# Ducted electric thruster for rental craft

**Who needs it and why**
Rental operators run motor kayaks, electric boards and small underwater vehicles from the beach, and repair them in their own workshops. They need a brushless ducted thruster that clamps to any of these craft. Stones, line and sand cause most of their repairs.

**Performance**
- 294 N (30 kgf) ahead at rest in the water on a full pack; at least 180 N astern.
- Full thrust for as long as the pack lasts, in water up to 30 °C.
- Sea water to 30 m (3 bar), IP68; rinsed after use.
- A 200 N sideways push on the duct leaves no lasting bend.

**Size**
- Within a cylinder 155 mm across and 310 mm long, cable exits included.
- No more than 3.0 kg.

**Fits to**
- Two split clamps on the craft: 64 mm bore, 20 mm wide, 60 mm between centres.
- A 12-cell pack, 50.4 V full and 44.4 V nominal, 60 A fuse; at most 2.5 kW.
- The craft's reversible three-phase sensorless controller, 100 A, with settable current limits and stall cut-off.
- Three single leads, 6 mm², 5.5 mm across.

**Upkeep**
- Propeller changed at the waterside with hand tools.
- 500 running hours between overhauls; bearings last 2,000. Wearing parts can be replaced in the operator's workshop.

**Volume and cost**
- 500 a year.
- Factory cost up to €420; tooling up to €30,000 in all.

**Making**
Our shop mills, turns, grinds, welds, bends sheet, prints plastics and winds motors. Suppliers nearby cast, forge, stamp, mould plastic and rubber, extrude, plate, anodise and make circuit boards.

## Design

## What 30 kgf asks of a 64 mm tube

The clamps fix the tube at 64 mm. The other loads are 294 N ahead, about 210 N astern, 3 bar outside and 200 N sideways on the duct. Ideal power for a given thrust falls as the propeller grows, while torque rises with its diameter.

**1. Propeller: 119 mm in a 122 mm duct.** I expect 294 N at 2,800 to 3,150 rpm and 4.9 to 5.8 N m, so up to 5.8 × 330 rad/s = 1.9 kW at the shaft.
- A 90 mm propeller needs 119/90 = 1.32 times the power. That is 2.5 kW at the shaft, which leaves nothing for losses.
- The 155 mm envelope would admit about 136 mm. Torque rises to 6.6 N m and the motor grows by a seventh, about 0.2 kg. With the larger duct, that can use up the mass limit.

**2. Direct drive.** A geared motor could be shorter, but it adds gears, bearings and oil for the operator to maintain. The direct motor fits the length, so the gearbox goes.

**3. A dry motor with the rotor inside.** The stator then touches the tube, and the water cools it through the wall. An outer rotor would put its running gap in that path. A flooded motor saves the shaft seals but lets sand and salt into the gap and bearings.

## Getting 5.8 N m out of the tube

**4. Motor.** Twelve slots and ten poles. The stack is 56.9 mm across and 86 mm long, and the 30 mm rotor runs with a 0.5 mm gap. Each tooth carries 11 turns of two 0.85 mm wires. At 108 rpm per volt, 64 A rms gives ideally 0.0884 × 1.225 × 64 = 6.9 N m. The 1.1 N m over the need is left for saturation, iron loss and seal drag, which are still to be worked out. For 20 s, 83 A should give 7.2 N m.

**5. Heat.** The copper loses 3 × 64² × 0.041 Ω = 500 W. Potted and bonded to the wall, at an estimated 0.13 to 0.18 K/W, it runs 65 to 90 K above the water, so up to 120 °C before iron loss is added; class H wire allows 180 °C. There is no temperature sensor; the controller's current limits guard the winding. That saves wires and a gland.

**6. Sheet steel 0.5 mm thick.** At 3,150 rpm the field changes at 262 Hz. Sheet of 0.35 mm would lose less but takes 246 pieces instead of 172. The cost aim decides for 0.5 mm.

**7. Tube of 6061-T6.** In 316, its 100 cm³ would weigh 0.53 kg more and break the mass limit. Both clamps span 80 mm and sit over the 86 mm stack, which backs the wall. At 3 bar the 3 mm wall carries 0.3 × 32/3 = 3.2 MPa.

## Keeping 30 m of water out

**8. Caps.** Each has two O-rings inboard of six M3 screws. The tube's mouth is 1 mm wider under the screws, so the rings pass the holes unsqueezed. Depth presses both caps onto the tube's ends.

**9. Shaft seals.** Two pressure lip seals with grease between them run on a hard-chromed track at 2 m/s. A springless excluder outside them stops sand and line. A magnetic coupling would avoid rubbing seals, but needs a second magnet rotor and bearing set, which the cost aim rules out.

## Carrying thrust both ways

**10. Two 6001 bearings in the tail cap.** Ahead, thrust runs through the hub, washer, shaft ramp, circlip, bearings and bearing retainer into the cap, whose shoulder bears on the tube. Astern, it runs through the nut, shaft collar, bearings and seal retainer; the six cap screws take 35 N each. At 30 m, water adds 34 N to the forward thrust. With all 328 N on one bearing, the equivalent load is about 0.5 kN. Life is (5.1/0.5)³ = 1,060 million turns, or 5,600 h at 3,150 rpm. A 608 in the nose floats against a wave washer, so heat can lengthen the shaft.

**11. Drive pin.** A 3 mm pin turns the hub in both directions, and the nut only clamps. At 7.2 N m each shear plane carries 7,200/9.945 = 724 N, or 102 MPa. The core's press fit holds about 100 N m.

## A duct that survives the beach

**12. Three leaning rods.** They rise from the tail cap's dome and lean 22° aft. Radial rods from the dome would need a duct about 20 mm longer at the front. A one-piece cast duct with vanes needs its own tool and is scrapped whole.
- The rods are 6 mm, of cold-drawn 316, pressed about 11.5 mm deep.
- Their ends flare to 8 mm. An M4 screw at 3.1 kN then presses 33 mm² of aluminium with 93 MPa; a plain rod would leave 12 mm² and 260 MPa.

**13. Propeller change with the duct on.** The propeller passes the 122 mm bore. The nut's 4 mm tommy hole starts 1 mm behind the duct's outlet, so a bar can swing.

## Making 500 a year

The tooling money goes where the counts are high: 86,000 laminations and 1,000 end insulators. The other metal pieces we make are cut from stock.
- **Tube, caps, bullet nut, retainers, grease ring:** 6061-T6, turned. Each cap's bearing seat and spigot are cut in one chucking, so they share an axis.
- **Duct:** 6061-T6, turned from tube; the strut seats are milled on an angle plate.
- **Propeller:** 6061-T6, milled from both sides and hard anodised all over, to insulate it from the stainless shaft.
- **Shaft, struts, thrust washer, nut tip:** 316, turned; shaft and struts are ground.
- **Rotor core:** C45, turned, with ten milled flats.
- **Balance rings:** brass, turned.
- **Laminations:** M400-50A, stamped.
- **End insulators:** PA6-GF30, moulded.
- **Slot liners:** 0.2 mm class H laminate of aramid paper and polyimide film, cut and creased; the program lists it as PET, the nearest film.
- **Connection board:** FR4 with heavy copper planes.
- **Bought:** magnets, bearings, seals, O-rings, glands, screws, pin, circlip, wave washer, crimp sockets, wire, resin, grease and banding tape.

The three leads run unbroken from the board through M12 glands, with no connector to corrode.

## Order of assembly

1. Bond the stack; fit liners and insulators; wind and pot. Crimp and solder the leads into the board, then solder the board to the coils.
2. Press the core on the shaft; bond rings and magnets; band and balance. Add bearing retainer, bearings and circlip.
3. Press the struts into the warmed tail cap. Fit seals, grease ring and seal retainer, then the rotor and retainer screws. Pack the neck with grease and fit the excluder.
4. Bond the stator into the tube. Fit the nose cap along the leads, then the glands.
5. Guide in the rotor, screw on the tail cap, leak-test and close the port.
6. Fit washer, pin, propeller, nut and duct.

For new seals, remove the duct, propeller, pin and washer, then draw the tail cap with its rotor. A long 2 mm key reaches the retainer screws beside the rotor.

## Check against the brief

- **294 N ahead:** to be tested. A full pack covers the 29 V back EMF and 6 V winding drop at 3,150 rpm, and so does 44.4 V. There the pack's limit of 50 A gives 2.2 kW of the 2.4 kW that may be needed, so thrust may sag.
- **180 N astern:** to be tested; 210 N expected.
- **Full thrust for as long as the pack lasts:** missed. With 14 turns a tooth the motor would need about 33 + 7 = 40 V even at 2,800 rpm, and a nearly empty pack gives 36 V. So each tooth has 11 turns (14 × 36/45 = 11.2) of thicker wire. They need 29.2 + 6.4 = 35.6 V at 3,150 rpm, which leaves 0.4 V for the leads, the controller and the winding's inductance. That inductance must be calculated, since the voltage may fall short too. The pack's current now sets the thrust: at its limit of 50 A a nearly empty pack gives 36 × 50 = 1.8 kW. That is just enough if the propeller needs 2,800 rpm, but gives only about 245 N if it needs 3,150. Full thrust could take up to 2,500/36 = 69 A through a 60 A fuse, so the buyer must choose between a larger fuse, with pack, wiring and switches rated to match, and less thrust from a low pack. With the larger fuse the limit must also fall on a full pack, which could otherwise give 69 × 50.4 = 3.5 kW. The model has neither the larger fuse nor such a limit.
- **Heat in 30 °C water:** to be tested with the clamps on, since they cover 40 of the stack's 86 mm. The 20 s peak needs a thermocouple trial too.
- **2.5 kW:** to be tested. Shaft and copper take up to 2.4 kW, which leaves little for iron and seals. The controller limits the pack's current to 50 A, so a full pack gives 50 × 50.4 W = 2.5 kW. Without that limit the motor could draw 1.225 × 64 = 78 A under way and blow the fuse.
- **30 m, IP68:** to be tested in a pressure tank, since a vacuum drawn through the port proves 1 bar at most. The shaft seals are rated for 5 bar.
- **200 N on the duct:** to be tested. I estimate 160 MPa at a strut's foot for a push at mid duct and 245 MPa at the outlet. Annealed 316 could set; cold-drawn bar should not.
- **Envelope:** met; 138 of 155 mm over the duct screws, 281 of 310 mm over the glands.
- **3.0 kg:** estimated at 2.5 to 2.7 kg; to be weighed.
- **Clamps:** met; they span 60 + 20 = 80 mm, and the 64 mm tube is clear for 134 mm between its screws.
- **Leads and controller:** to be checked, with the crimp sockets, for the winding's current: 64 A, and 83 A for 20 s. The sockets are rated for 70 A, so their maker must clear them for the peak, or it needs larger sockets or a lower limit.
- **Propeller change with hand tools:** not shown. Each N m on one arm bends the 4 mm tommy bar with 1,000/6.3 = 160 MPa, so the locked nut's loosening torque must be measured, and a stronger grip drawn if the bar can't take it. The nut needs dried threads and fresh thread locker, with time to cure; the buyer must say whether that suits the waterside.
- **Bearings, 2,000 h:** met by calculation, 5,600 h.
- **500 h between overhauls:** to be tested; the seals decide it.
- **Workshop replacement of seals and bearings:** met; the key clears the rotor by 19 − 15 − 1.2 = 2.8 mm.
- **€420 and €30,000:** not costed; parts, labour and both tools must be priced before release. One stamping die and one mould, 0.5 mm sheet, lip seals and no sensor serve them.

Still open: a drop on the duct's rim can still bend a strut, and replacing one means stripping the tail cap. A burnt winding costs the tube too, because the stator is bonded in. I must ask the buyer whether both repairs are acceptable; if not, struts and stator must be made removable. There is no anode and the tube isn't anodised, so rinsing matters, and so does intact anodising on the other wet aluminium parts. The tube needs anodising outside, and the thruster an anode. Out of the water a full pack could spin the propeller at 50.4 × 108 = 5,400 rpm, so it must not be run there, and the buyer's controller needs a speed limit, if it can take one.

design.py (build123d, millimetres) builds the pieces and their assembly, and ends with product, the parts list, where each made piece names the folder of its shop programs. Its other words: bodies: what moves as one, the first standing still; joins: how the copies of a body hold; joints: a tree, each at 0 in the pose drawn; flexible: thin and springy; cables: drawn only; order: each copy with the way it comes from, and how far; show: about six seconds of the product at work; stands: false if it is held, hung or bolted down; mounted: what a wall, door or bench holds; part_of: the larger machine; in_place: wound, tied or threaded where it sits; carries: the load of its use; yearly: how many are made in a year; spec: the ratings, loads, sizes and flows of such a product; drives: what moves each axis. Part 1 of 2:

FILE: design.py
"""Ducted brushless underwater thruster, 50.4 V, 30 kgf.

Every round piece is built about Z, which points from the nose to the tail.
A name that ends in _AT is a station: millimetres from the nose face.
"""
from math import asin, atan2, cos, degrees, hypot, pi, radians, sin, tan

from build123d import *


# ---------------------------------------------------------------- pose
AXIS_HEIGHT = 68.4
STRUT_CLOCK = 23
BLADE_CLOCK = -38
NUT_CLOCK = 0
LEAD_CLOCK = STRUT_CLOCK - 60  # between two cap screws

# ---------------------------------------------------------------- general
EDGE = 0.3  # broken edge
LEAD_IN = 0.5
SLIP = 0.05  # play of a spigot, on its diameter
BOND = 0.04  # glue line, on a diameter
PITCH = {3: 0.5, 4: 0.7, 5: 0.8, 6: 1, 8: 1.25, 12: 1.5}
CLEAR = {3: 3.4, 4: 4.3}
CSK_D = 6.72  # head of ISO 10642 M3

# ---------------------------------------------------------------- motor tube and caps
TUBE_D = 64
TUBE_AT = 8
TUBE_L = 150  # tail end
NOSE_BORE, STATOR_BORE, TAIL_BORE = 56, 57, 58
RAMP, RAMP_L = 0.5, 1.5  # lead-in for the O-rings and the stator
MOUTH_L = 7  # the screws stand in a wider mouth, so the O-rings pass their holes unsqueezed
NOSE_MOUTH, TAIL_MOUTH = NOSE_BORE + 2 * RAMP, TAIL_BORE + 2 * RAMP
CAP_SCREWS, CAP_SCREW_D, CAP_SCREW_L = 6, 3, 8
CAP_SCREW_INSET = 4.5
CAP_SCREW_CLOCK = 30  # from a strut
CAP_TAP_R, CAP_DRILL_R = 23, 22  # where thread and hole end
SPIGOT_L = 17
CORD, GROOVE_W, GROOVE_DEPTH = 2, 2.7, 1.55  # ISO 3601 groove for 2 mm cord
GROOVES = (9, 13)  # from the cap's shoulder, inboard of the screws

NOSE_L = TUBE_AT + SPIGOT_L
NOSE_ROUND = 1.5
LEAD_D, LEAD_R, LEAD_STEP = 5.5, 19, 360 // CAP_SCREWS  # each lead leaves through a gland of its own
LEAD_ANGLES = (-LEAD_STEP, 0, LEAD_STEP)
GLAND_D, GLAND_TAP = 12, 11  # EN 62444 M12 x 1.5
GLAND_CORD, GLAND_SEAT_D, GLAND_SEAT_DEPTH = 1.5, 15.8, 1.15
PULLER_D, PULLER_TAP, PULLER_DRILL = 6, 9, 11  # a screw in this blind hole draws the cap
PORT_R = 17
PORT_D, PORT_SCREW_L, PORT_TAP = 5, 8, 10  # leak-test port
PORT_CORD, PORT_SEAT_D, PORT_SEAT_DEPTH = 1.2, 8, 0.95
PORT_SINK_D, PORT_AT = 10.5, 3  # its screw lies under the face

TAIL_AT = 130.5  # inner face of the tail cap
TAIL_SHOULDER = TUBE_AT + TUBE_L - TAIL_AT
BOSS_D = 47
SHOULDER_R, DOME_R, SHOULDER_RUN = 8, 40, 2.5
NECK_R, NECK_END_AT = 2, 184
SHAFT_HOLE = 13

# ---------------------------------------------------------------- bearings and seals
TAIL_BEARING = (12, 28, 8, 17.1)  # 6001: bore, outside, width, inner ring
NOSE_BEARING = (8, 22, 7, 12.5)  # 608
NOSE_BEARING_AT = 15
NOSE_SEAT = NOSE_BEARING[1] + 0.02  # G7: the ring slides, and follows the wave washer
TAIL_SEAT = TAIL_BEARING[1] + 0.01  # H7
WAVE_ID, WAVE_OD, WAVE_T, WAVE_FREE, WAVE_ROOM, WAVE_PRESS = 16, 21.8, 0.2, 2.3, 1.5, 0.3
RETAINER_T, RETAINER_PILOT, RETAINER_BORE = 3, 1.5, 23
RETAINER_GAP = 0.5  # under the flange, so that the pilot clamps even the narrowest outer rings
RETAINER_PCD, RETAINER_SCREWS, RETAINER_TAP, RETAINER_DRILL = 38, 3, 6.5, 8
RETAINER_AT = TAIL_AT - RETAINER_GAP - RETAINER_T
TAIL_BEARING_AT = RETAINER_AT + RETAINER_T + RETAINER_PILOT
CLIP_AT = TAIL_BEARING_AT + 2 * TAIL_BEARING[2]
CLIP_T, CLIP_GROOVE_D, CLIP_GROOVE_W = 1, 11.5, 1.1  # DIN 471 for a 12 shaft
BACKUP_T, BACKUP_RECESS, BACKUP_BORE = 3, 1.6, 14
SEAL_D, SEAL_W, SEAL_GRIP = 22, 6, 0.2  # pressure lip seals 12 x 22 x 6, seat and track to DIN 3760
SEAL_ROOM = 0.5  # the widest seals still leave their retainer on its shoulder
GREASE_W, GREASE_BORE = 2, 18
SEAL_AT = CLIP_AT + BACKUP_T
SEAL_FLOOR_AT = SEAL_AT + SEAL_ROOM + 2 * SEAL_W + GREASE_W
GREASE_AT = SEAL_FLOOR_AT - SEAL_W - GREASE_W
EXCLUDER_D, EXCLUDER_W = 16, 3  # in the end of the neck: keeps sand and line out and the grease in
EXCLUDER_AT = NECK_END_AT - EXCLUDER_W

# ---------------------------------------------------------------- stator: 12 slots
SLOTS = 12
STACK_AT, LAMINATIONS, LAMINATION_T = 35, 172, 0.5
STACK_L = LAMINATIONS * LAMINATION_T
STATOR_D, STATOR_ID = STATOR_BORE - 0.1, 31
TOOTH_W, SHOE_X, YOKE_X = 3.6, 16.6, 25.8
SLOT_MOUTH = 2  # a lane of this width stays free for the winding needle, down to the yoke
KEY_NOTCH_R = 1  # lines the sheets up in the bonding jig
LINER_T, LINER_BEND, LINER_PLAY = 0.2, 0.2, 0.03
INSULATOR_T, INSULATOR_H, INSULATOR_D = 1.2, 6.5, 55.6
FENCE_W, FENCE_H, FENCE_T = 5, 3.5, 1
PEG_D, PEG_R, PEG_ANGLES = 1.4, 26.9, (30, 180, 300)
DRAFT = 0.75
GATE_X = 27.3  # a flat on the insulator's rim, so far from the axis
POTTING_H = 5.2  # above each end of the stack
WIRE_D, TAIL_X, TAIL_OUT = 1.7, 24, 0.7  # a twisted and tinned end of the winding, and how far it stands out of the board
COIL_PAIRS = SLOTS // 2
BOARD_D, BOARD_ID, BOARD_T = 54, 24, 1.6
BOARD_NOTCH_R, BOARD_WIRE_HOLE, BOARD_LEAD_HOLE = 1, 2, 3.6
BOARD_AT = STACK_AT - INSULATOR_H

# ---------------------------------------------------------------- rotor: 10 poles
POLES, MAGNET_W, MAGNET_T, MAGNET_L = 10, 7.5, 3, 42.8
ROTOR_D, SLEEVE_T = 30, 0.25
MAGNET_D = ROTOR_D - 2 * SLEEVE_T
MAGNET_X = MAGNET_D / 2 - MAGNET_T
CORE_FLAT = MAGNET_X - BOND / 2  # one flat for each row of magnets, so far from the axis
CORE_BORE, CORE_STEP_D, RING_W = 14, 20, 3
CORE_AT, CORE_L = STACK_AT - RING_W, STACK_L + 2 * RING_W

# ---------------------------------------------------------------- shaft
SHAFT_AT, SHAFT_END_AT = 14.5, 238
K5, G6, CORE_PRESS = 0.006, 0.02, 0.03  # fits, on the diameter
CHROME, HARD_COAT = 0.03, 0.035  # on the seals' track, and all over the propeller
TRACK_D = TAIL_BEARING[0] - G6 - 2 * CHROME  # as ground, before plating
SHAFT_NECK_D, COLLAR_D, PRESS_L = 11, 16, 22
SEAT_D, SEAT_AT, SEAT_END_AT = 10, 185, 221
SEAT_SHAFT_D = SEAT_D - G6 - HARD_COAT  # half of the coat grows into the propeller's bore
SEAL_RAMP = 30  # degrees: the DIN 3760 lead-in for the lips, on which the thrust washer seats
NUT_THREAD, RELIEF_D, RELIEF_W = 8, 6.2, 3
PIN_D, PIN_L, PIN_AT, PIN_GRIP = 3, 14, 190, 0.04

# ---------------------------------------------------------------- propeller and nut
PROP_D, BLADES, BLADE_AT = 119, 4, 212
HUB_D, HUB_AT, HUB_END_AT = 19, 188, 226
# radius, half width, half depth, thickness, camber; the first two are narrowed for a three-axis mill
BLADE_ROWS = [
    (4, 2.0, 10.6, 4.6, 1.2),
    (12, 5.4, 10.9, 4.4, 1.3),
    (20, 11.0, 11.3, 3.8, 1.2),
    (30, 16.4, 11.3, 3.1, 1.1),
    (40, 19.4, 10.3, 2.5, 0.8),
    (50, 20.7, 9.1, 2.0, 0.5),
    (61, 20.4, 7.7, 1.6, 0.3),
]
BLADE_EDGE_R, ROOT_R = 0.5, 4.1
PIN_SLOT_L, PIN_SLOT_W, PIN_SLOT_R, PIN_SLOT_DEPTH = 15.6, 3.1, 1.1, 4
NUT_STRAIGHT, NUT_L = 11, 33.5
NUT_TAP, NUT_DRILL = 15, 18
NUT_HOLE_D, NUT_HOLE_Z = 4, 27
NUT_SINK_D, NUT_SINK_X, NUT_SINK_ANGLE = 8, 9.4, 60  # the countersink has that diameter so far from the axis
TIP_D, TIP_RIM, TIP_H, TIP_ROUND = 8.2, 0.3, 1.7, 3  # a shallow cone with a round point
TIP_STEM_D, TIP_STEM_L, TIP_PRESS = 5, 4, 0.02  # the stem is knurled
TIP_PILOT, TIP_REAM, TIP_DRILL = 4.8, 5, 5.6  # its hole

# ---------------------------------------------------------------- duct and struts
DUCT_D, DUCT_BORE, DUCT_L, OUTLET_AT = 130, 122, 57.5, 250
TAB_W, TAB_H, TAB_FOOT_R, TAB_TOP_R = 22.5, 10.5, 8, 2
DUCT_AT = OUTLET_AT - DUCT_L - TAB_H
LIP_BORE, LIP_L, LIP_RAMP = 121, 12, 1  # the wall is a little thicker along the tabs and the inlet edge
STRUTS, STRUT_D, STRUT_LEAN = 3, 6, 22
STRUT_APEX_AT = 165  # where the struts' axes meet
STRUT_FOOT, STRUT_TOP, SCREW_SEAT = 11, 67, 69  # along a strut, from the apex
STRUT_L = STRUT_TOP - STRUT_FOOT
STRUT_PRESS = 0.03  # the whole rod stands 9 to 13 deep in a reamed socket
STRUT_LEAD_D, STRUT_LEAD_L = 5.4, 1.1
SOCKET_PILOT, SOCKET_STEP = 5.8, 0.6  # the reamer stops short of the floor
STRUT_HEAD_D, STRUT_HEAD_T, STRUT_EDGE = 8, 1, 0.1  # a flared end, sunk in the tab, spreads the screw's pull
DUCT_SCREW_D, DUCT_SCREW_L, STRUT_TAP, STRUT_DRILL = 4, 10, 9.5, 12
SPOT_D = 8
CHANNEL_W, CHANNEL_X, CHANNEL_R = 10, 63.8, 2  # lets the duct slide onto the struts
STRUT_SEAT_L, STRUT_SEAT_BACK = 12, 5  # the seat begins so far ahead of the strut's axis, and runs out into the bore

# ---------------------------------------------------------------- leads
GLAND_L, GLAND_THREAD_L, GLAND_AF, GLAND_FLANGE_D = 20, 8, 15, 17.5
JACK_D, JACK_L, JACK_BORE = 5.5, 8, 3.6  # crimp sockets for 6 mm2
JACK_AT = BOARD_AT - BOARD_T - JACK_L
LEAD_END, LEAD_HEADING, LEAD_RUN = (470, 210), -23, 300

LOW = (Align.CENTER, Align.CENTER, Align.MIN)
HIGH = (Align.CENTER, Align.CENTER, Align.MAX)


# ================================================================ shared features
def half_section(points):
    """The half section of a turned piece, from (diameter, z) corners."""
    with BuildSketch(Plane.XZ) as section:
        Polygon(*[(d / 2, z) for d, z in points], align=None)
    return section.sketch


def ring_line(bore, outside, width, edge=EDGE):
    """Corners of a plain ring with its four edges broken."""
    return [(bore + 2 * edge, 0), (outside - 2 * edge, 0), (outside, edge), (outside, width - edge),
            (outside - 2 * edge, width), (bore + 2 * edge, width), (bore, width - edge), (bore, edge)]


def cap_screw_planes(radius, z, first=CAP_SCREW_CLOCK):
    """One plane for each cap screw, facing outward."""
    angles = [radians(first + 360 / CAP_SCREWS * k) for k in range(CAP_SCREWS)]
    return [Plane((radius * cos(a), radius * sin(a), z), x_dir=(0, 0, 1), z_dir=(cos(a), sin(a), 0)) for a in angles]


def strut_planes(distance, origin_at):
    """One plane on each strut's axis, facing outward, for a piece whose origin is at that station."""
    lean, planes = radians(STRUT_LEAN), []
    for k in range(STRUTS):
        a = 2 * pi * k / STRUTS
        way = Vector(cos(lean) * cos(a), cos(lean) * sin(a), sin(lean))
        planes.append(Plane(Vector(0, 0, STRUT_APEX_AT - origin_at) + way * distance, x_dir=(-sin(a), cos(a), 0), z_dir=way))
    return planes


def polar(radius, angle):
    return radius * cos(radians(angle)), radius * sin(radians(angle))


def tapped_line(d, thread, drilled):
    """Half section of a blind tapped hole that runs down from z = 0, with the drill's point."""
    core = d - PITCH[d]
    return [(0, 1), (d, 1), (d, -thread), (core, -thread), (core, -drilled), (0, -drilled - core / 2 * tan(radians(20)))]


def tapped_hole(d, thread, drilled):
    with BuildPart() as hole:
        revolve(half_section(tapped_line(d, thread, drilled)), Axis.Z)
    return hole.part


def groove_starts(shoulder, way):
    """Lower wall of each O-ring groove on a spigot that runs from its shoulder along way."""
    return sorted(shoulder + g if way > 0 else shoulder - g - GROOVE_W for g in GROOVES)


def spigot_line(bore, shoulder, way, grooves=GROOVES):
    """Corners of a cap from its rim to the end of its spigot: the step for the screws, then the land that seals and centres."""
    step, land, floor = bore + 2 * (RAMP - SLIP), bore - SLIP, bore - 2 * GROOVE_DEPTH
    line = [(TUBE_D, -EDGE), (TUBE_D - 2 * EDGE, 0), (step, 0), (step, MOUTH_L - EDGE), (land, MOUTH_L + EDGE)]
    line += [p for g in grooves for p in ((land, g), (floor, g), (floor, g + GROOVE_W), (land, g + GROOVE_W))]
    line += [(land, SPIGOT_L - LEAD_IN), (land - 2 * LEAD_IN, SPIGOT_L)]
    return [(d, shoulder + way * z) for d, z in line]


# ================================================================ housing
STACK_Z = STACK_AT - TUBE_AT
TUBE_STEP_Z = STACK_Z + STACK_L + 2
TUBE_SCREW_Z = (CAP_SCREW_INSET, TUBE_L - CAP_SCREW_INSET)


def mouth_line(bore, end, way):
    """Corners of the tube's inside from one of its ends to the bore that the O-rings seal on."""
    mouth = bore + 2 * RAMP
    return [(mouth + 2 * EDGE, end), (mouth, end + way * EDGE), (mouth, end + way * MOUTH_L), (bore, end + way * (MOUTH_L + RAMP_L))]


TUBE_NOSE = mouth_line(NOSE_BORE, 0, 1)
TUBE_INSIDE = [*mouth_line(TAIL_BORE, TUBE_L, -1), (TAIL_BORE, TUBE_STEP_Z + RAMP_L), (STATOR_BORE, TUBE_STEP_Z),
               (STATOR_BORE, STACK_Z), (NOSE_BORE, STACK_Z)]


def make_motor_tube():
    outside = [(TUBE_D - 2 * EDGE, 0), (TUBE_D, EDGE), (TUBE_D, TUBE_L - EDGE), (TUBE_D - 2 * EDGE, TUBE_L)]
    with BuildPart() as tube:
        revolve(half_section(outside + TUBE_INSIDE + TUBE_NOSE[::-1]), Axis.Z)
        for z in TUBE_SCREW_Z:
            with Locations(*cap_screw_planes(TUBE_D / 2, z)):
                CounterSinkHole(CLEAR[CAP_SCREW_D] / 2, CSK_D / 2, depth=6, counter_sink_angle=90)
    return tube.part


NOSE_GROOVES = groove_starts(TUBE_AT, 1)
NOSE_FLOOR = NOSE_BEARING_AT - WAVE_ROOM
NOSE_SCREWS = cap_screw_planes(NOSE_MOUTH / 2, TUBE_AT + CAP_SCREW_INSET)
NOSE_TAP, NOSE_DRILL = NOSE_MOUTH / 2 - CAP_TAP_R, NOSE_MOUTH / 2 - CAP_DRILL_R


def make_nose_cap():
    line = [(0, 0), (TUBE_D, 0), *spigot_line(NOSE_BORE, TUBE_AT, 1),
            (NOSE_SEAT + 2 * LEAD_IN, NOSE_L), (NOSE_SEAT, NOSE_L - LEAD_IN), (NOSE_SEAT, NOSE_FLOOR), (0, NOSE_FLOOR)]
    screw_hole = tapped_hole(CAP_SCREW_D, NOSE_TAP, NOSE_DRILL)
    puller_hole = tapped_hole(PULLER_D, PULLER_TAP, PULLER_DRILL)
    with BuildPart() as cap:
        revolve(half_section(line), Axis.Z)
        fillet(cap.edges().filter_by(GeomType.CIRCLE).group_by(Axis.Z)[0], NOSE_ROUND)
        with Locations(*NOSE_SCREWS):
            add(screw_hole, mode=Mode.SUBTRACT)
        add(puller_hole, rotation=(180, 0, 0), mode=Mode.SUBTRACT)
        # the glands' threads and O-ring seats; behind them the leads have 2.5 of room all round
        with Locations(*[polar(LEAD_R, a) for a in LEAD_ANGLES]):
            Hole((GLAND_D - PITCH[GLAND_D]) / 2)
            Cylinder(GLAND_D / 2, GLAND_TAP, align=LOW, mode=Mode.SUBTRACT)
            Cylinder(GLAND_SEAT_D / 2, GLAND_SEAT_DEPTH, align=LOW, mode=Mode.SUBTRACT)
        # leak-test port with its O-ring seat
        with Locations((-PORT_R, 0)):
            Hole((PORT_D - PITCH[PORT_D]) / 2)
            Cylinder(PORT_D / 2, PORT_AT + PORT_TAP, align=LOW, mode=Mode.SUBTRACT)
            Cylinder(PORT_SEAT_D / 2, PORT_AT + PORT_SEAT_DEPTH, align=LOW, mode=Mode.SUBTRACT)
            Cylinder(PORT_SINK_D / 2, PORT_AT, align=LOW, mode=Mode.SUBTRACT)
    return cap.part


TAIL_L = NECK_END_AT - TAIL_AT
TAIL_GROOVES = groove_starts(TAIL_SHOULDER, -1)
TAIL_SCREWS = cap_screw_planes(TAIL_MOUTH / 2, TAIL_SHOULDER - CAP_SCREW_INSET)
TAIL_TAP, TAIL_DRILL = TAIL_MOUTH / 2 - CAP_TAP_R, TAIL_MOUTH / 2 - CAP_DRILL_R
BOSS_LINE = [(BOSS_D - 2 * LEAD_IN, 0), (BOSS_D, LEAD_IN), (BOSS_D, TAIL_SHOULDER - SPIGOT_L)]
TAIL_INSIDE = [(TAIL_SEAT + 2 * LEAD_IN, 0), (TAIL_SEAT, LEAD_IN), (TAIL_SEAT, SEAL_AT - TAIL_AT),
               (SEAL_D + 2 * RAMP, SEAL_AT - TAIL_AT), (SEAL_D, SEAL_AT - TAIL_AT + 1), (SEAL_D, SEAL_FLOOR_AT - TAIL_AT),
               (SHAFT_HOLE, SEAL_FLOOR_AT - TAIL_AT)]
NECK_INSIDE = [(EXCLUDER_D + 2 * EDGE, TAIL_L), (EXCLUDER_D, TAIL_L - LEAD_IN), (EXCLUDER_D, TAIL_L - EXCLUDER_W), (SHAFT_HOLE, TAIL_L - EXCLUDER_W)]


def dome_points():
    """(radius, z) where the shoulder, the dome and the neck's blend begin, and where the blend ends."""
    start = TAIL_SHOULDER + SHOULDER_RUN
    lean = asin((TUBE_D / 2 - SHOULDER_R) / (DOME_R - SHOULDER_R))
    centre = start - (DOME_R - SHOULDER_R) * cos(lean)
    foot = asin((HUB_D / 2 + NECK_R) / (DOME_R + NECK_R))
    return [(TUBE_D / 2, start), (DOME_R * sin(lean), centre + DOME_R * cos(lean)),
            (DOME_R * sin(foot), centre + DOME_R * cos(foot)), (HUB_D / 2, centre + (DOME_R + NECK_R) * cos(foot))]


def make_tail_cap():
    shoulder, dome, blend, neck = dome_points()
    line = [(HUB_D, TAIL_L - EDGE), (HUB_D - 2 * EDGE, TAIL_L), *NECK_INSIDE, *TAIL_INSIDE[::-1], *BOSS_LINE,
            *spigot_line(TAIL_BORE, TAIL_SHOULDER, -1)[::-1]]
    screw_hole = tapped_hole(CAP_SCREW_D, TAIL_TAP, TAIL_DRILL)
    retainer_hole = tapped_hole(CAP_SCREW_D, RETAINER_TAP, RETAINER_DRILL)
    with BuildPart() as cap:
        with BuildSketch(Plane.XZ):
            with BuildLine():
                Polyline(neck, *[(d / 2, z) for d, z in line], shoulder)
                RadiusArc(shoulder, dome, -SHOULDER_R)
                RadiusArc(dome, blend, -DOME_R)
                RadiusArc(blend, neck, NECK_R)
            make_face()
        revolve(axis=Axis.Z)
        with Locations(*TAIL_SCREWS):
            add(screw_hole, mode=Mode.SUBTRACT)
        with PolarLocations(RETAINER_PCD / 2, RETAINER_SCREWS):
            add(retainer_hole, rotation=(180, 0, 0), mode=Mode.SUBTRACT)
        # a socket for each strut
        with Locations(*strut_planes(STRUT_FOOT, TAIL_AT)):
            Cylinder(SOCKET_PILOT / 2, SOCKET_STEP, align=LOW, mode=Mode.SUBTRACT)
            with Locations((0, 0, SOCKET_STEP)):
                Cylinder(STRUT_D / 2, STRUT_L, align=LOW, mode=Mode.SUBTRACT)
    return cap.part


def make_bearing_retainer():
    pilot, top = TAIL_BEARING[1] - SLIP, RETAINER_T + RETAINER_PILOT
    line = [(RETAINER_BORE, 0), (BOSS_D, 0), (BOSS_D, RETAINER_T - EDGE), (BOSS_D - 2 * EDGE, RETAINER_T), (pilot, RETAINER_T),
            (pilot, top - EDGE), (pilot - 2 * EDGE, top), (RETAINER_BORE, top)]
    with BuildPart() as plate:
        revolve(half_section(line), Axis.Z)
        with Locations(Rot(180, 0, 0)), PolarLocations(RETAINER_PCD / 2, RETAINER_SCREWS):
            CounterSinkHole(CLEAR[CAP_SCREW_D] / 2, CSK_D / 2, counter_sink_angle=90)
    return plate.part


BACKUP_D, GREASE_D = TAIL_BEARING[1] - 2 * SLIP, SEAL_D - 2 * SLIP


def make_seal_retainer():
    """Backs the seals against the water, and bears on the outer ring of the rear bearing."""
    line = [(RETAINER_BORE, 0), (BACKUP_D - 2 * EDGE, 0), (BACKUP_D, EDGE), (BACKUP_D, BACKUP_T - LEAD_IN),
            (BACKUP_D - 2 * LEAD_IN, BACKUP_T), (BACKUP_BORE, BACKUP_T), (BACKUP_BORE, BACKUP_RECESS), (RETAINER_BORE, BACKUP_RECESS)]
    with BuildPart() as disc:
        revolve(half_section(line), Axis.Z)
    return disc.part


def make_grease_ring():
    with BuildPart() as ring:
        revolve(half_section(ring_line(GREASE_BORE, GREASE_D, GREASE_W)), Axis.Z)
    return ring.part


# ================================================================ duct
# where the floor of a channel meets the plane of a strut's end: its distance from the strut's axis, and its height on the duct
KNEE_OFF = (CHANNEL_X - STRUT_TOP * cos(radians(STRUT_LEAN))) / sin(radians(STRUT_LEAN))
CHANNEL_KNEE = STRUT_APEX_AT - DUCT_AT + STRUT_TOP * sin(radians(STRUT_LEAN)) - KNEE_OFF * cos(radians(STRUT_LEAN))
DUCT_INSIDE = [(DUCT_BORE + 2 * EDGE, TAB_H + DUCT_L), (DUCT_BORE, TAB_H + DUCT_L - EDGE), (DUCT_BORE, LIP_L + LIP_RAMP), (LIP_BORE, LIP_L)]


def make_duct():
    """Origin: the tops of the tabs."""
    half, length = TAB_W / 2, TAB_H + DUCT_L
    line = [(LIP_BORE, 0), (DUCT_D, 0), (DUCT_D, length - LEAD_IN), (DUCT_D - 2 * LEAD_IN, length), *DUCT_INSIDE]
    with BuildPart() as tab:
        with BuildSketch(Plane.YZ.offset(DUCT_BORE / 3)):
            with BuildLine():
                flank = [(half - TAB_TOP_R, 0), (half, TAB_TOP_R), (half, TAB_H - TAB_FOOT_R), (half + TAB_FOOT_R, TAB_H)]
                Line((0, 0), flank[0])
                RadiusArc(flank[0], flank[1], -TAB_TOP_R)
                Line(flank[1], flank[2])
                RadiusArc(flank[2], flank[3], TAB_FOOT_R)
                Line(flank[3], (0, TAB_H))
                mirror(about=Plane.YZ)
            make_face()
        extrude(amount=DUCT_D / 3)
    with BuildPart() as scallops:
        Cylinder(DUCT_D, TAB_H, align=LOW)
        with PolarLocations(0, STRUTS):
            add(tab.part, mode=Mode.SUBTRACT)
    with BuildPart() as duct:
        revolve(half_section(line), Axis.Z)
        add(scallops.part, mode=Mode.SUBTRACT)
        # inside each tab a channel leads to a flat seat, square to the strut
        with BuildSketch(), PolarLocations(CHANNEL_X - CHANNEL_W / 2, STRUTS):
            RectangleRounded(CHANNEL_W, CHANNEL_W, CHANNEL_R)
        extrude(amount=CHANNEL_KNEE, mode=Mode.SUBTRACT)
        with BuildSketch(*strut_planes(STRUT_TOP, DUCT_AT)), Locations((0, STRUT_SEAT_L / 2 - STRUT_SEAT_BACK)):
            RectangleRounded(CHANNEL_W, STRUT_SEAT_L, CHANNEL_R)
        extrude(amount=-CHANNEL_W, mode=Mode.SUBTRACT)
        with Locations(*strut_planes(SCREW_SEAT, DUCT_AT)):
            Cylinder(SPOT_D / 2, 8, align=LOW, mode=Mode.SUBTRACT)
            Cylinder(CLEAR[DUCT_SCREW_D] / 2, 10, mode=Mode.SUBTRACT)
    return duct.part


STRUT_SHANK = STRUT_D + STRUT_PRESS
STRUT_FLARE_Z = STRUT_L - STRUT_HEAD_T - (STRUT_HEAD_D - STRUT_D) / 2


def make_strut():
    """Of cold-drawn bar. Origin: the foot, which stands on the floor of its socket."""
    line = [(0, 0), (STRUT_LEAD_D, 0), (STRUT_SHANK, STRUT_LEAD_L), (STRUT_SHANK, STRUT_FLARE_Z), (STRUT_HEAD_D, STRUT_L - STRUT_HEAD_T),
            (STRUT_HEAD_D, STRUT_L - STRUT_EDGE), (STRUT_HEAD_D - 2 * STRUT_EDGE, STRUT_L), (0, STRUT_L)]
    screw_hole = tapped_hole(DUCT_SCREW_D, STRUT_TAP, STRUT_DRILL)
    with BuildPart() as strut:
        revolve(half_section(line), Axis.Z)
        with Locations((0, 0, STRUT_L)):
            add(screw_hole, mode=Mode.SUBTRACT)
    return strut.part


# ================================================================ stator
HALF_SLOT = pi / SLOTS


def slot_corner(x, y):
    """A point beside a tooth (x along the tooth, y off its middle), seen from the middle of the slot."""
    return x * cos(HALF_SLOT) + y * sin(HALF_SLOT), x * sin(HALF_SLOT) - y * cos(HALF_SLOT)


def slot_line():
    """Corners of one slot, which lies along +X and opens into the bore."""
    shoe, mouth = slot_corner(SHOE_X, TOOTH_W / 2), SLOT_MOUTH / 2
    side = [(STATOR_ID / 2 - 1, mouth), ((SHOE_X - mouth * sin(HALF_SLOT)) / cos(HALF_SLOT), mouth), shoe, slot_corner(YOKE_X, TOOTH_W / 2)]
    return [(x, -y) for x, y in side] + [(YOKE_X / cos(HALF_SLOT), 0)] + side[::-1]


def bore_and_slots():
    with BuildSketch() as opening:
        Circle(STATOR_ID / 2)
        with PolarLocations(0, SLOTS, start_angle=degrees(HALF_SLOT)):
            Polygon(*slot_line(), align=None)
    return opening.sketch


def make_lamination():
    with BuildPart() as sheet:
        Cylinder(STATOR_D / 2, LAMINATION_T, align=LOW)
        extrude(bore_and_slots(), LAMINATION_T, mode=Mode.SUBTRACT)
        with Locations((STATOR_D / 2, 0)):
            Hole(KEY_NOTCH_R)
    return sheet.part


def make_end_insulator():
    """Covers an end of the stack, located by the liners; its wall holds the resin and carries the board, its fences keep the coils off the rotor."""
    with BuildPart() as insulator:
        Cone(INSULATOR_D / 2 + INSULATOR_H * tan(radians(DRAFT)), INSULATOR_D / 2, INSULATOR_H, align=LOW)
        # the gate lies on a flat, so that its vestige passes the tube's lip
        split(bisect_by=Plane.YZ.offset(GATE_X).rotated((0, -DRAFT, 0)), keep=Keep.BOTTOM)
        with BuildSketch(Plane.XY.offset(INSULATOR_T)):
            RegularPolygon(YOKE_X, SLOTS, major_radius=False, rotation=degrees(HALF_SLOT))
        extrude(amount=INSULATOR_H, taper=-DRAFT, mode=Mode.SUBTRACT)
        extrude(bore_and_slots(), INSULATOR_T, mode=Mode.SUBTRACT)
        with BuildSketch(Plane.XY.offset(INSULATOR_T)), PolarLocations((SHOE_X + STATOR_ID / 2) / 2, SLOTS):
            Rectangle(FENCE_T, FENCE_W)
        extrude(amount=FENCE_H, taper=DRAFT)
        with Locations(*[(*polar(PEG_R, a), INSULATOR_H) for a in PEG_ANGLES]):
            Cylinder(PEG_D / 2, BOARD_T, align=LOW)
    return insulator.part


LINER_L = STACK_L + 2 * INSULATOR_T


def lane_y(x):
    """How far off the middle of a tooth the needle's lane begins."""
    return x * tan(HALF_SLOT) - SLOT_MOUTH / 2 / cos(HALF_SLOT)


def liner_line(inset):
    """Corners of the folded film, that far from the walls of its slot; its lips turn in under the shoes, as far as the mouth."""
    side = [slot_corner(SHOE_X + inset, lane_y(SHOE_X)), slot_corner(SHOE_X + inset, TOOTH_W / 2 + inset),
            slot_corner(YOKE_X - inset, TOOTH_W / 2 + inset)]
    return [(x, -y) for x, y in side] + [((YOKE_X - inset) / cos(HALF_SLOT), 0)] + side[::-1]


def make_slot_liner():
    with BuildPart() as liner:
        with BuildSketch():
            with BuildLine():
                outer, inner = liner_line(LINER_PLAY), liner_line(LINER_PLAY + LINER_T)
                FilletPolyline(*outer, radius=LINER_BEND + LINER_T)
                FilletPolyline(*inner, radius=LINER_BEND)
                Line(outer[0], inner[0])
                Line(outer[-1], inner[-1])
            make_face()
        extrude(amount=LINER_L)
    return liner.part


LINING = LINER_PLAY + LINER_T
COIL_X = (SHOE_X + LINING + LINER_BEND / 2, YOKE_X - LINING - LINER_BEND / 2)


def make_coil():
    """Two neighbouring teeth, the first along +X, wound in opposite hands from one length: 11 turns of two wires on each,
    in layers of 9, 8 and 5 wires. Origin at the middle of the stack."""
    window = TOOTH_W + 2 * LINING
    with BuildPart() as tooth:
        for x in COIL_X:
            build = lane_y(x) - window / 2
            with BuildSketch(Plane.YZ.offset(x)):
                RectangleRounded(2 * lane_y(x), LINER_L + 2 * build, build)
        loft()
        Box(2 * STATOR_D, window, LINER_L, mode=Mode.SUBTRACT)
        with Locations((TAIL_X, 0, -LINER_L / 2 - WIRE_D)):
            Cylinder(WIRE_D / 2, INSULATOR_H - INSULATOR_T - WIRE_D + BOARD_T + TAIL_OUT, align=HIGH)
    with BuildPart() as pair:
        with Locations(Rot(0, 0, 0), Rot(0, 0, 360 / SLOTS)):
            add(tooth.part)
        # the wires cross the lane at the nose end
        with Locations(Rot(0, 0, degrees(HALF_SLOT)) * Pos(TAIL_X, 0, -LINER_L / 2 - WIRE_D)):
            Cylinder(WIRE_D / 2, 3 * SLOT_MOUTH, rotation=(90, 0, 0))
    return pair.part


def make_stator_potting():
    """Buries the heads of the coils, parts the coils in each slot and shuts its mouth like a wedge. Origin at the middle of the stack."""
    coil, inner, outer = make_coil(), STATOR_ID / 2, COIL_X[1] / cos(HALF_SLOT) - LINER_T
    with BuildPart() as resin:
        with BuildSketch(Plane.XY.offset(LINER_L / 2), Plane.YX.offset(LINER_L / 2)):
            RegularPolygon(YOKE_X, SLOTS, major_radius=False, rotation=degrees(HALF_SLOT))
            RegularPolygon(SHOE_X, SLOTS, major_radius=False, rotation=degrees(HALF_SLOT), mode=Mode.SUBTRACT)
        extrude(amount=POTTING_H - INSULATOR_T)
        with PolarLocations(0, COIL_PAIRS):
            add(coil, mode=Mode.SUBTRACT)
        with PolarLocations((inner + outer) / 2, SLOTS, start_angle=degrees(HALF_SLOT)):
            Box(outer - inner, SLOT_MOUTH - BOND, LINER_L)
    return resin.part


def make_connection_board():
    """Joins the coils into three phases and the star point, and takes the leads."""
    with BuildPart() as board:
        with BuildSketch():
            Circle(BOARD_D / 2)
            Circle(BOARD_ID / 2, mode=Mode.SUBTRACT)
            with Locations(*[polar(PEG_R, a) for a in PEG_ANGLES]):
                Circle(BOARD_NOTCH_R, mode=Mode.SUBTRACT)
            with PolarLocations(TAIL_X, SLOTS):
                Circle(BOARD_WIRE_HOLE / 2, mode=Mode.SUBTRACT)
            with Locations(*[polar(LEAD_R, a) for a in LEAD_ANGLES]):
                Circle(BOARD_LEAD_HOLE / 2, mode=Mode.SUBTRACT)
        extrude(amount=BOARD_T)
    return board.part


# ================================================================ rotor
COLLAR_AT = CORE_AT + CORE_L
SEAL_RAMP_L = (TRACK_D - SEAT_SHAFT_D) / 2 / tan(radians(SEAL_RAMP))
# each diameter and the station where it ends, from the nose
SHAFT_STEPS = [
    (NOSE_BEARING[0] + K5, NOSE_BEARING_AT + NOSE_BEARING[2]),
    (SHAFT_NECK_D, CORE_AT),
    (CORE_BORE - G6, COLLAR_AT - PRESS_L),
    (CORE_BORE + CORE_PRESS, COLLAR_AT),
    (COLLAR_D, TAIL_BEARING_AT),
    (TAIL_BEARING[0] + K5, CLIP_AT),
    (CLIP_GROOVE_D, CLIP_AT + CLIP_GROOVE_W),
    (TRACK_D, SEAT_AT + SEAL_RAMP_L),
    (SEAT_SHAFT_D, SEAT_END_AT),
    (RELIEF_D, SEAT_END_AT + RELIEF_W),
    (NUT_THREAD, SHAFT_END_AT),
]
# each chamfered edge, by its diameter and station: how deep and how long the chamfer is
SHAFT_CHAMFERS = {
    (NOSE_BEARING[0] + K5, SHAFT_AT): (LEAD_IN, LEAD_IN),
    (CORE_BORE - G6, CORE_AT): (LEAD_IN, LEAD_IN),
    (TRACK_D, SEAT_AT + SEAL_RAMP_L): ((TRACK_D - SEAT_SHAFT_D) / 2, SEAL_RAMP_L),
    (SEAT_SHAFT_D, SEAT_END_AT): (LEAD_IN, LEAD_IN),
    (NUT_THREAD, SHAFT_END_AT): (0.9, 0.9),
}


def shaft_line():
    """(diameter, z) corners of the shaft; z is the station."""
    line, start = [], SHAFT_AT
    for d, end in SHAFT_STEPS:
        a, b = SHAFT_CHAMFERS.get((d, start)), SHAFT_CHAMFERS.get((d, end))
        line += [(d - 2 * a[0], start), (d, start + a[1])] if a else [(d, start)]
        line += [(d, end - b[1]), (d - 2 * b[0], end)] if b else [(d, end)]
        start = end
    return line


def make_shaft():
    with BuildPart() as shaft:
        revolve(half_section([(0, SHAFT_AT), *shaft_line(), (0, SHAFT_END_AT)]), Axis.Z)
        with Locations(Plane.YZ.shift_origin((0, 0, PIN_AT))):
            Hole(PIN_D / 2, depth=SEAT_D)
    return shaft.part


def make_rotor_core():
    step = CORE_STEP_D - BOND
    end = [(CORE_BORE, LEAD_IN), (CORE_BORE + 2 * LEAD_IN, 0), (step - 2 * EDGE, 0), (step, EDGE)]
    with BuildPart() as core:
        revolve(half_section(end + [(d, CORE_L - z) for d, z in end[::-1]]), Axis.Z)
        with BuildSketch(Plane.XY.offset(RING_W)):
            RegularPolygon(CORE_FLAT, POLES, major_radius=False, rotation=180 / POLES)
            Circle(CORE_BORE / 2, mode=Mode.SUBTRACT)
        extrude(amount=STACK_L)
    return core.part


def make_balance_ring():
    with BuildPart() as ring:
        revolve(half_section(ring_line(CORE_STEP_D, MAGNET_D, RING_W)), Axis.Z)
    return ring.part


def make_magnet():
    """A flat base and a round back; its flat and its neighbours hold it in place while the glue sets."""
    with BuildPart() as magnet:
        with BuildSketch():
            with Locations((MAGNET_X + MAGNET_T, 0)):
                Rectangle(2 * MAGNET_T, MAGNET_W)
            Circle(MAGNET_D / 2, mode=Mode.INTERSECT)
        extrude(amount=MAGNET_L / 2, both=True)
    return magnet.part


def make_magnet_sleeve():
    """Wound wet over the magnets and rings, so it fits them whatever their size."""
    with BuildPart() as sleeve:
        Cylinder(ROTOR_D / 2, CORE_L, align=LOW)
        Hole(ROTOR_D / 2 - SLEEVE_T)
    return sleeve.part


# ================================================================ propeller
WASHER_T = HUB_AT - SEAT_AT
HUB_Z = (HUB_AT - BLADE_AT, HUB_END_AT - BLADE_AT)


WASHER_CONE = [(TRACK_D, 0), (SEAT_D, (TRACK_D - SEAT_D) / 2 / tan(radians(SEAL_RAMP)))]


def make_thrust_washer():
    """Its cone seats on the shaft's ramp."""
    line = [*WASHER_CONE[::-1], *ring_line(SEAT_D, HUB_D, WASHER_T)[1:-1]]
    with BuildPart() as washer:
        revolve(half_section(line), Axis.Z)
    return washer.part


def blade_section(x, width, depth, thickness, camber):
    """A cambered section with round edges; its back faces the nose."""
    chord, back, face = hypot(width, depth), -camber - thickness / 2, -camber + thickness / 2
    back_slope = 2 * degrees(atan2(-back - BLADE_EDGE_R, chord))
    face_slope = 2 * degrees(atan2(face - BLADE_EDGE_R, chord))
    with BuildSketch(Plane((x, 0, 0), x_dir=(0, width, depth), z_dir=(1, 0, 0))) as section:
        with BuildLine():
            trailing = CenterArc((chord, 0), BLADE_EDGE_R, back_slope - 90, 180 - back_slope - face_slope)
            leading = CenterArc((-chord, 0), BLADE_EDGE_R, face_slope + 90, 180 - back_slope - face_slope)
            Spline(trailing @ 1, (0, face), leading @ 0, tangents=(trailing % 1, leading % 0))
            Spline(leading @ 1, (0, back), trailing @ 0, tangents=(leading % 1, trailing % 0))
        make_face()
    return section.sketch


def make_propeller():
    """Right-handed; origin at the middle of the blades."""
    with BuildPart() as blade:
        loft([blade_section(*row) for row in BLADE_ROWS])
        Cylinder(PROP_D / 2, PROP_D, rotation=(0, 0, 180), mode=Mode.INTERSECT)
    with BuildPart() as propeller:
        Cylinder(HUB_D / 2, 3 * HUB_D, rotation=(0, 0, 180 / BLADES))
        with PolarLocations(0, BLADES):
            add(blade.part)
        roots = propeller.edges().filter_by(GeomType.BSPLINE).filter_by(lambda e: abs(hypot((e @ 0.5).X, (e @ 0.5).Y) - HUB_D / 2) < 0.01)
        fillet(roots, ROOT_R)
        split(bisect_by=Plane.XY.offset(HUB_Z[0]), keep=Keep.TOP)
        split(bisect_by=Plane.XY.offset(HUB_Z[1]), keep=Keep.BOTTOM)
        with Locations(Plane.XY.offset(HUB_Z[0]).rotated((180, 0, 0))):
            CounterSinkHole(SEAT_D / 2, SEAT_D / 2 + LEAD_IN, counter_sink_angle=90)
        # the drive pin lies in this slot
        with BuildSketch(Plane.XY.offset(HUB_Z[0])):
            RectangleRounded(PIN_SLOT_L, PIN_SLOT_W, PIN_SLOT_R)
        extrude(amount=PIN_SLOT_DEPTH, mode=Mode.SUBTRACT)
    return propeller.part


NUT_DROP = (HUB_D - TIP_D) / 2
NUT_ARC_R = ((NUT_L - NUT_STRAIGHT) ** 2 + NUT_DROP ** 2) / (2 * NUT_DROP)


def make_bullet_nut():
    thread = tapped_hole(NUT_THREAD, NUT_TAP, NUT_DRILL)
    tip_hole = [(0, NUT_L), (TIP_STEM_D, NUT_L), (TIP_STEM_D, NUT_L - TIP_REAM), (TIP_PILOT, NUT_L - TIP_REAM), (TIP_PILOT, NUT_L - TIP_DRILL),
                (0, NUT_L - TIP_DRILL - TIP_PILOT / 2 * tan(radians(20)))]
    with BuildPart() as nut:
        with BuildSketch(Plane.XZ):
            with BuildLine():
                side = Polyline((TIP_D / 2, NUT_L), (0, NUT_L), (0, 0), (HUB_D / 2 - EDGE, 0), (HUB_D / 2, EDGE), (HUB_D / 2, NUT_STRAIGHT))
                RadiusArc(side @ 1, side @ 0, -NUT_ARC_R)
            make_face()
        revolve(axis=Axis.Z)
        add(thread, rotation=(180, 0, 0), mode=Mode.SUBTRACT)
        # the tip's hole ends at the tommy hole, so the thread stays dry
        revolve(half_section(tip_hole), Axis.Z, mode=Mode.SUBTRACT)
        # for the tommy bar
        with Locations(*[Plane((side * NUT_SINK_X, 0, NUT_HOLE_Z), z_dir=(side, 0, 0)) for side in (1, -1)]):
            CounterSinkHole(NUT_HOLE_D / 2, NUT_SINK_D / 2, depth=NUT_SINK_X, counter_sink_angle=NUT_SINK_ANGLE)
    return nut.part


TIP_SLOPE = atan2(TIP_H - TIP_RIM, TIP_D / 2)
TIP_BLEND = (TIP_ROUND * sin(TIP_SLOPE), TIP_H - TIP_ROUND * sin(TIP_SLOPE) * tan(TIP_SLOPE))  # (radius, z) where cone and point meet
TIP_TOP = TIP_BLEND[1] + TIP_ROUND * (1 - cos(TIP_SLOPE))


def make_nut_tip():
    """Takes the knocks when the thruster is stood on its tail."""
    stem = TIP_STEM_D + TIP_PRESS
    line = [(0, TIP_TOP), (0, -TIP_STEM_L), (stem - 2 * EDGE, -TIP_STEM_L), (stem, EDGE - TIP_STEM_L), (stem, 0), (TIP_D, 0), (TIP_D, TIP_RIM)]
    with BuildPart() as tip:
        with BuildSketch(Plane.XZ):
            with BuildLine():
                Polyline(*[(d / 2, z) for d, z in line], TIP_BLEND)
                RadiusArc(TIP_BLEND, line[0], -TIP_ROUND)
            make_face()
        revolve(axis=Axis.Z)
    return tip.part


# ================================================================ bought parts
def ball_track(bore, outside, width):
    """Pitch radius and ball radius of a bearing."""
    return (bore + outside) / 4, 0.15 * (outside - bore)


def make_inner_ring(bore, outside, width, ring):
    pitch, ball = ball_track(bore, outside, width)
    with BuildPart() as inner:
        revolve(half_section(ring_line(bore, ring, width)), Axis.Z)
        with Locations((0, 0, width / 2)):
            Torus(pitch, ball + 0.02, mode=Mode.SUBTRACT)
    return inner.part


def make_outer_ring(bore, outside, width, ring):
    """With its shields, which stand back from the faces, and its row of balls as one ring"""
    race = outside - (ring - bore)
    line = [(race, 0), (outside - 2 * EDGE, 0), (outside, EDGE), (outside, width - EDGE), (outside - 2 * EDGE, width), (race, width),
            (race, width - EDGE), (ring + 0.1, width - EDGE), (ring + 0.1, EDGE), (race, EDGE)]
    with BuildPart() as outer:
        revolve(half_section(line), Axis.Z)
        with Locations((0, 0, width / 2)):
            Torus(*ball_track(bore, outside, width))
    return outer.part


def make_lip_seal():
    """Its open side faces the water."""
    shaft = TAIL_BEARING[0]
    line = [(shaft + 1, 0), (SEAL_D - 2 * EDGE, 0), (SEAL_D, EDGE), (SEAL_D, SEAL_W - LEAD_IN), (SEAL_D - 2 * LEAD_IN, SEAL_W), (SEAL_D - 3, SEAL_W),
            (SEAL_D - 3, 1.6), (shaft + 3, 1.6), (shaft + 2.4, 3.2), (shaft + 4, 3.7), (shaft + 4, 5.2), (shaft + 1.4, 5.2),
            (shaft - 2 * SEAL_GRIP, 4.4), (shaft - 2 * SEAL_GRIP, 4), (shaft + 1, 2.2)]
    with BuildPart() as seal:
        revolve(half_section(line), Axis.Z)
    return seal.part

def make_excluder():
    """A lip without a spring, which faces the water."""
    shaft = TAIL_BEARING[0]
    line = [(shaft + 1, 0), (EXCLUDER_D - 2 * EDGE, 0), (EXCLUDER_D, EDGE), (EXCLUDER_D, EXCLUDER_W), (EXCLUDER_D - 1.6, EXCLUDER_W),
            (EXCLUDER_D - 1.6, 1.2), (shaft + 1, 2.6), (shaft - 2 * SEAL_GRIP, 2.6), (shaft - 2 * SEAL_GRIP, 2.2), (shaft + 1, 0.8)]
    with BuildPart() as seal:
        revolve(half_section(line), Axis.Z)
    return seal.part


def make_grease(outside, length):
    """A packing of grease, drawn as a ring just clear of the shaft"""
    with BuildPart() as grease:
        Cylinder(outside / 2, length, align=LOW)
        Hole(TAIL_BEARING[0] / 2 + SLIP)
    return grease.part


def o_ring_bore(bore):
    return bore - 2 * CORD


def make_o_ring(bore, cord):
    """At its free size; its groove squeezes it by a fifth"""
    with BuildPart() as ring:
        Torus((bore + cord) / 2, cord / 2)
    return ring.part


def make_circlip():
    with BuildPart() as clip:
        with BuildSketch():
            with Locations((-0.3, 0)):
                Circle(7.2)
            with Locations((7.2, -2), (7.2, 2)):
                Circle(1.7)
                Circle(0.85, mode=Mode.SUBTRACT)
            Circle(CLIP_GROOVE_D / 2, mode=Mode.SUBTRACT)
            Rectangle(10, 1, align=(Align.MIN, Align.CENTER), mode=Mode.SUBTRACT)
        extrude(amount=CLIP_T)
    return clip.part


def make_wave_washer():
    """Three waves, drawn a little higher than the room they sit in"""
    swing = (WAVE_ROOM + WAVE_PRESS - WAVE_T) / 2
    rims = [Edge.make_spline([Vector(*polar(d / 2, a), swing * (1 + cos(radians(3 * a)))) for a in range(0, 360, 10)], periodic=True)
            for d in (WAVE_ID, WAVE_OD)]
    with BuildPart() as washer:
        add(Solid.extrude(Face.make_surface_from_curves(*rims), (0, 0, WAVE_T)))
    return washer.part


def make_screw(d, length, head, key):
    """head: its (diameter, z) corners from the shank up."""
    end = 0.12 * d
    with BuildPart() as screw:
        revolve(half_section([(0, -length), (d - 2 * end, -length), (d, end - length), *head, (0, head[-1][1])]), Axis.Z)
        with BuildSketch(Plane.XY.offset(head[-1][1])):
            RegularPolygon(key / 2, 6, major_radius=False)
        extrude(amount=-0.65 * key, mode=Mode.SUBTRACT)
    return screw.part


def make_countersunk_screw():
    return make_screw(CAP_SCREW_D, CAP_SCREW_L, [(CAP_SCREW_D, (CAP_SCREW_D - CSK_D) / 2), (CSK_D, 0)], 2)


def make_duct_screw():
    return make_screw(DUCT_SCREW_D, DUCT_SCREW_L, [(DUCT_SCREW_D, 0), (7, 0), (7, 3.6), (6.3, 4)], 3)


def make_port_screw():
    return make_screw(PORT_D, PORT_SCREW_L, [(PORT_D, 0), (9.5, 0), (9.5, 0.4), (8.6, 1.1), (6.6, 2.1), (3.8, 2.75)], 3)


def make_drive_pin():
    """The ridges of its middle third, which grip in the shaft, are drawn as a band"""
    with BuildPart() as pin:
        Cylinder(PIN_D / 2, PIN_L)
        chamfer(pin.edges().filter_by(GeomType.CIRCLE), EDGE)
        Cylinder((PIN_D + PIN_GRIP) / 2, PIN_L / 3)
    return pin.part


def make_cable_gland():
    """Its flange bears at z = 0. Body, dome nut, claws and the rubber ring that they close on the lead are one solid"""
    line = [(LEAD_D, GLAND_L), (LEAD_D, 8), (GLAND_D - 4, 6), (GLAND_D - 4, -GLAND_THREAD_L), (GLAND_D - 2 * LEAD_IN, -GLAND_THREAD_L),
            (GLAND_D, LEAD_IN - GLAND_THREAD_L), (GLAND_D, 0), (GLAND_FLANGE_D, 0), (GLAND_FLANGE_D, 1), (GLAND_D, 1), (GLAND_D, 8),
            (GLAND_AF - 0.5, 8), (GLAND_AF - 0.5, GLAND_L - 4), (GLAND_D - 2, GLAND_L)]
    with BuildPart() as gland:
        revolve(half_section(line), Axis.Z)
        for z, height in ((1, 4), (8, 6)):
            with BuildSketch(Plane.XY.offset(z)):
                RegularPolygon(GLAND_AF / 2, 6, major_radius=False)
                Circle(GLAND_D / 2 - 1, mode=Mode.SUBTRACT)
            extrude(amount=height)
    return gland.part


def make_board_socket():
    """The lead is crimped into its mouth, at z = 0, under a shrink sleeve; its solid tail is soldered into the board."""
    tail, end = BOARD_LEAD_HOLE - 0.2, JACK_L + BOARD_T + 0.5
    line = [(0, JACK_L - 1), (JACK_BORE, JACK_L - 1), (JACK_BORE, EDGE), (JACK_BORE + 2 * EDGE, 0), (JACK_D, 0), (JACK_D, JACK_L),
            (tail, JACK_L), (tail, end), (0, end)]
    with BuildPart() as socket:
        revolve(half_section(line), Axis.Z)
    return socket.part


# ================================================================ assembly
def station(at, clock=STRUT_CLOCK):
    """The place of a piece on the axis; the outlet lies at y = 0 and the tail points to -y."""
    return Location((0, OUTLET_AT - at, AXIS_HEIGHT), (90, 0, 0)) * Rot(0, 0, clock)


FLIP = Rot(180, 0, 0)
NOSE_RING_AT = [z + GROOVE_W / 2 for z in NOSE_GROOVES]
TAIL_RING_AT = [TAIL_AT + z + GROOVE_W / 2 for z in TAIL_GROOVES]
TAIL_BEARINGS_AT = (TAIL_BEARING_AT, TAIL_BEARING_AT + TAIL_BEARING[2])

if __name__ == "__main__":
    lamination, insulator, liner, coil = make_lamination(), make_end_insulator(), make_slot_liner(), make_coil()
    magnet, balance_ring, strut, lip_seal = make_magnet(), make_balance_ring(), make_strut(), make_lip_seal()
    countersunk, duct_screw, gland, socket = make_countersunk_screw(), make_duct_screw(), make_cable_gland(), make_board_socket()
    tail_inner, tail_outer, gland_o_ring = make_inner_ring(*TAIL_BEARING), make_outer_ring(*TAIL_BEARING), make_o_ring(GLAND_D, GLAND_CORD)
    nose_o_ring, tail_o_ring = make_o_ring(o_ring_bore(NOSE_BORE), CORD), make_o_ring(o_ring_bore(TAIL_BORE), CORD)
    port = station(PORT_AT, LEAD_CLOCK) * Pos(-PORT_R, 0)
    teeth = [LEAD_CLOCK + 360 / SLOTS * k for k in range(SLOTS)]
    assembly = Compound(children=[
        station(TUBE_AT) * make_motor_tube(),  # Motor tube-1
        station(0, LEAD_CLOCK) * make_nose_cap(),  # Nose cap-1
        station(TAIL_AT) * make_tail_cap(),  # Tail cap-1
        *[station(TUBE_AT) * p.location * countersunk for z in TUBE_SCREW_Z for p in cap_screw_planes(TUBE_D / 2, z)],  # Cap screw
        *[station(at) * nose_o_ring for at in NOSE_RING_AT],  # Nose O-ring
        *[station(at) * tail_o_ring for at in TAIL_RING_AT],  # Tail O-ring
        port * FLIP * make_port_screw(),  # Port screw-1
        port * Pos(0, 0, PORT_SEAT_DEPTH / 2) * make_o_ring(PORT_D, PORT_CORD),  # Port O-ring-1
        *[station(0, LEAD_CLOCK + a) * Pos(LEAD_R, 0) * FLIP * gland for a in LEAD_ANGLES],  # Cable gland
        *[station(GLAND_SEAT_DEPTH / 2, LEAD_CLOCK + a) * Pos(LEAD_R, 0) * gland_o_ring for a in LEAD_ANGLES],  # Gland O-ring
        *[station(JACK_AT, LEAD_CLOCK + a) * Pos(LEAD_R, 0) * socket for a in LEAD_ANGLES],  # Board socket
        *[station(STACK_AT + LAMINATION_T * k, LEAD_CLOCK) * lamination for k in range(LAMINATIONS)],  # Stator lamination
        station(STACK_AT, LEAD_CLOCK) * FLIP * insulator,  # End insulator-1
        station(STACK_AT + STACK_L, LEAD_CLOCK) * insulator,  # End insulator-2
        *[station(STACK_AT - INSULATOR_T, a + degrees(HALF_SLOT)) * liner for a in teeth],  # Slot liner
        *[station(STACK_AT + STACK_L / 2, a) * coil for a in teeth[::2]],  # Stator coil
        station(STACK_AT + STACK_L / 2, LEAD_CLOCK) * make_stator_potting(),  # Stator potting-1
        station(BOARD_AT, LEAD_CLOCK) * FLIP * make_connection_board(),  # Connection board-1
        station(0, BLADE_CLOCK) * make_shaft(),  # Shaft-1
        station(CORE_AT, 0) * make_rotor_core(),  # Rotor core-1
        *[station(at) * balance_ring for at in (CORE_AT, STACK_AT + STACK_L)],  # Balance ring
        *[station(STACK_AT + STACK_L * part, 360 / POLES * k) * magnet for part in (1 / 4, 3 / 4) for k in range(POLES)],  # Rotor magnet
        station(CORE_AT) * make_magnet_sleeve(),  # Magnet sleeve-1
        station(NOSE_BEARING_AT) * make_inner_ring(*NOSE_BEARING),  # Nose bearing inner ring-1
        station(NOSE_BEARING_AT) * make_outer_ring(*NOSE_BEARING),  # Nose bearing outer ring-1
        station(NOSE_FLOOR - WAVE_PRESS / 2) * make_wave_washer(),  # Wave washer-1
        *[station(at) * tail_inner for at in TAIL_BEARINGS_AT],  # Tail bearing inner ring
        *[station(at) * tail_outer for at in TAIL_BEARINGS_AT],  # Tail bearing outer ring
        station(CLIP_AT) * make_circlip(),  # Circlip-1
        station(RETAINER_AT) * make_bearing_retainer(),  # Bearing retainer-1
        *[station(RETAINER_AT) * p * FLIP * countersunk for p in PolarLocations(RETAINER_PCD / 2, RETAINER_SCREWS)],  # Retainer screw
        station(CLIP_AT) * make_seal_retainer(),  # Seal retainer-1
        *[station(at) * lip_seal for at in (GREASE_AT - SEAL_W, GREASE_AT + GREASE_W)],  # Shaft seal
        station(GREASE_AT) * make_grease_ring(),  # Grease ring-1
        station(GREASE_AT) * make_grease(GREASE_BORE, GREASE_W),  # Seal grease-1
        station(SEAL_FLOOR_AT) * make_grease(SHAFT_HOLE, EXCLUDER_AT - SEAL_FLOOR_AT),  # Neck grease-1
        station(EXCLUDER_AT) * make_excluder(),  # Excluder seal-1
        station(SEAT_AT) * make_thrust_washer(),  # Thrust washer-1
        station(PIN_AT, BLADE_CLOCK) * Rot(0, 90, 0) * make_drive_pin(),  # Drive pin-1
        station(BLADE_AT, BLADE_CLOCK) * make_propeller(),  # Propeller-1
        station(HUB_END_AT, NUT_CLOCK) * make_bullet_nut(),  # Bullet nut-1
        station(HUB_END_AT + NUT_L) * make_nut_tip(),  # Nut tip-1
        *[station(0) * p.location * strut for p in strut_planes(STRUT_FOOT, 0)],  # Strut
        station(DUCT_AT) * make_duct(),  # Duct-1
        *[station(0) * p.location * duct_screw for p in strut_planes(SCREW_SEAT, 0)],  # Duct screw
    ])


# ================================================================ product
def copies(name, count):
    return [f"{name}-{k + 1}" for k in range(count)]


def point(place, x=0, y=0, z=0):
    return [round(v, 3) for v in (place * Pos(x, y, z)).position]


def outward(plane):
    return [round(v, 5) for v in (station(0) * plane.location).z_axis.direction]


def thread(male, d, start, end):
    return {"male": male, "d": d, "pitch": PITCH[d], "from": list(start), "to": list(end)}


def tapped(d, planes, depth):
    return [thread(False, d, p.origin, p.origin - p.z_dir * depth) for p in planes]
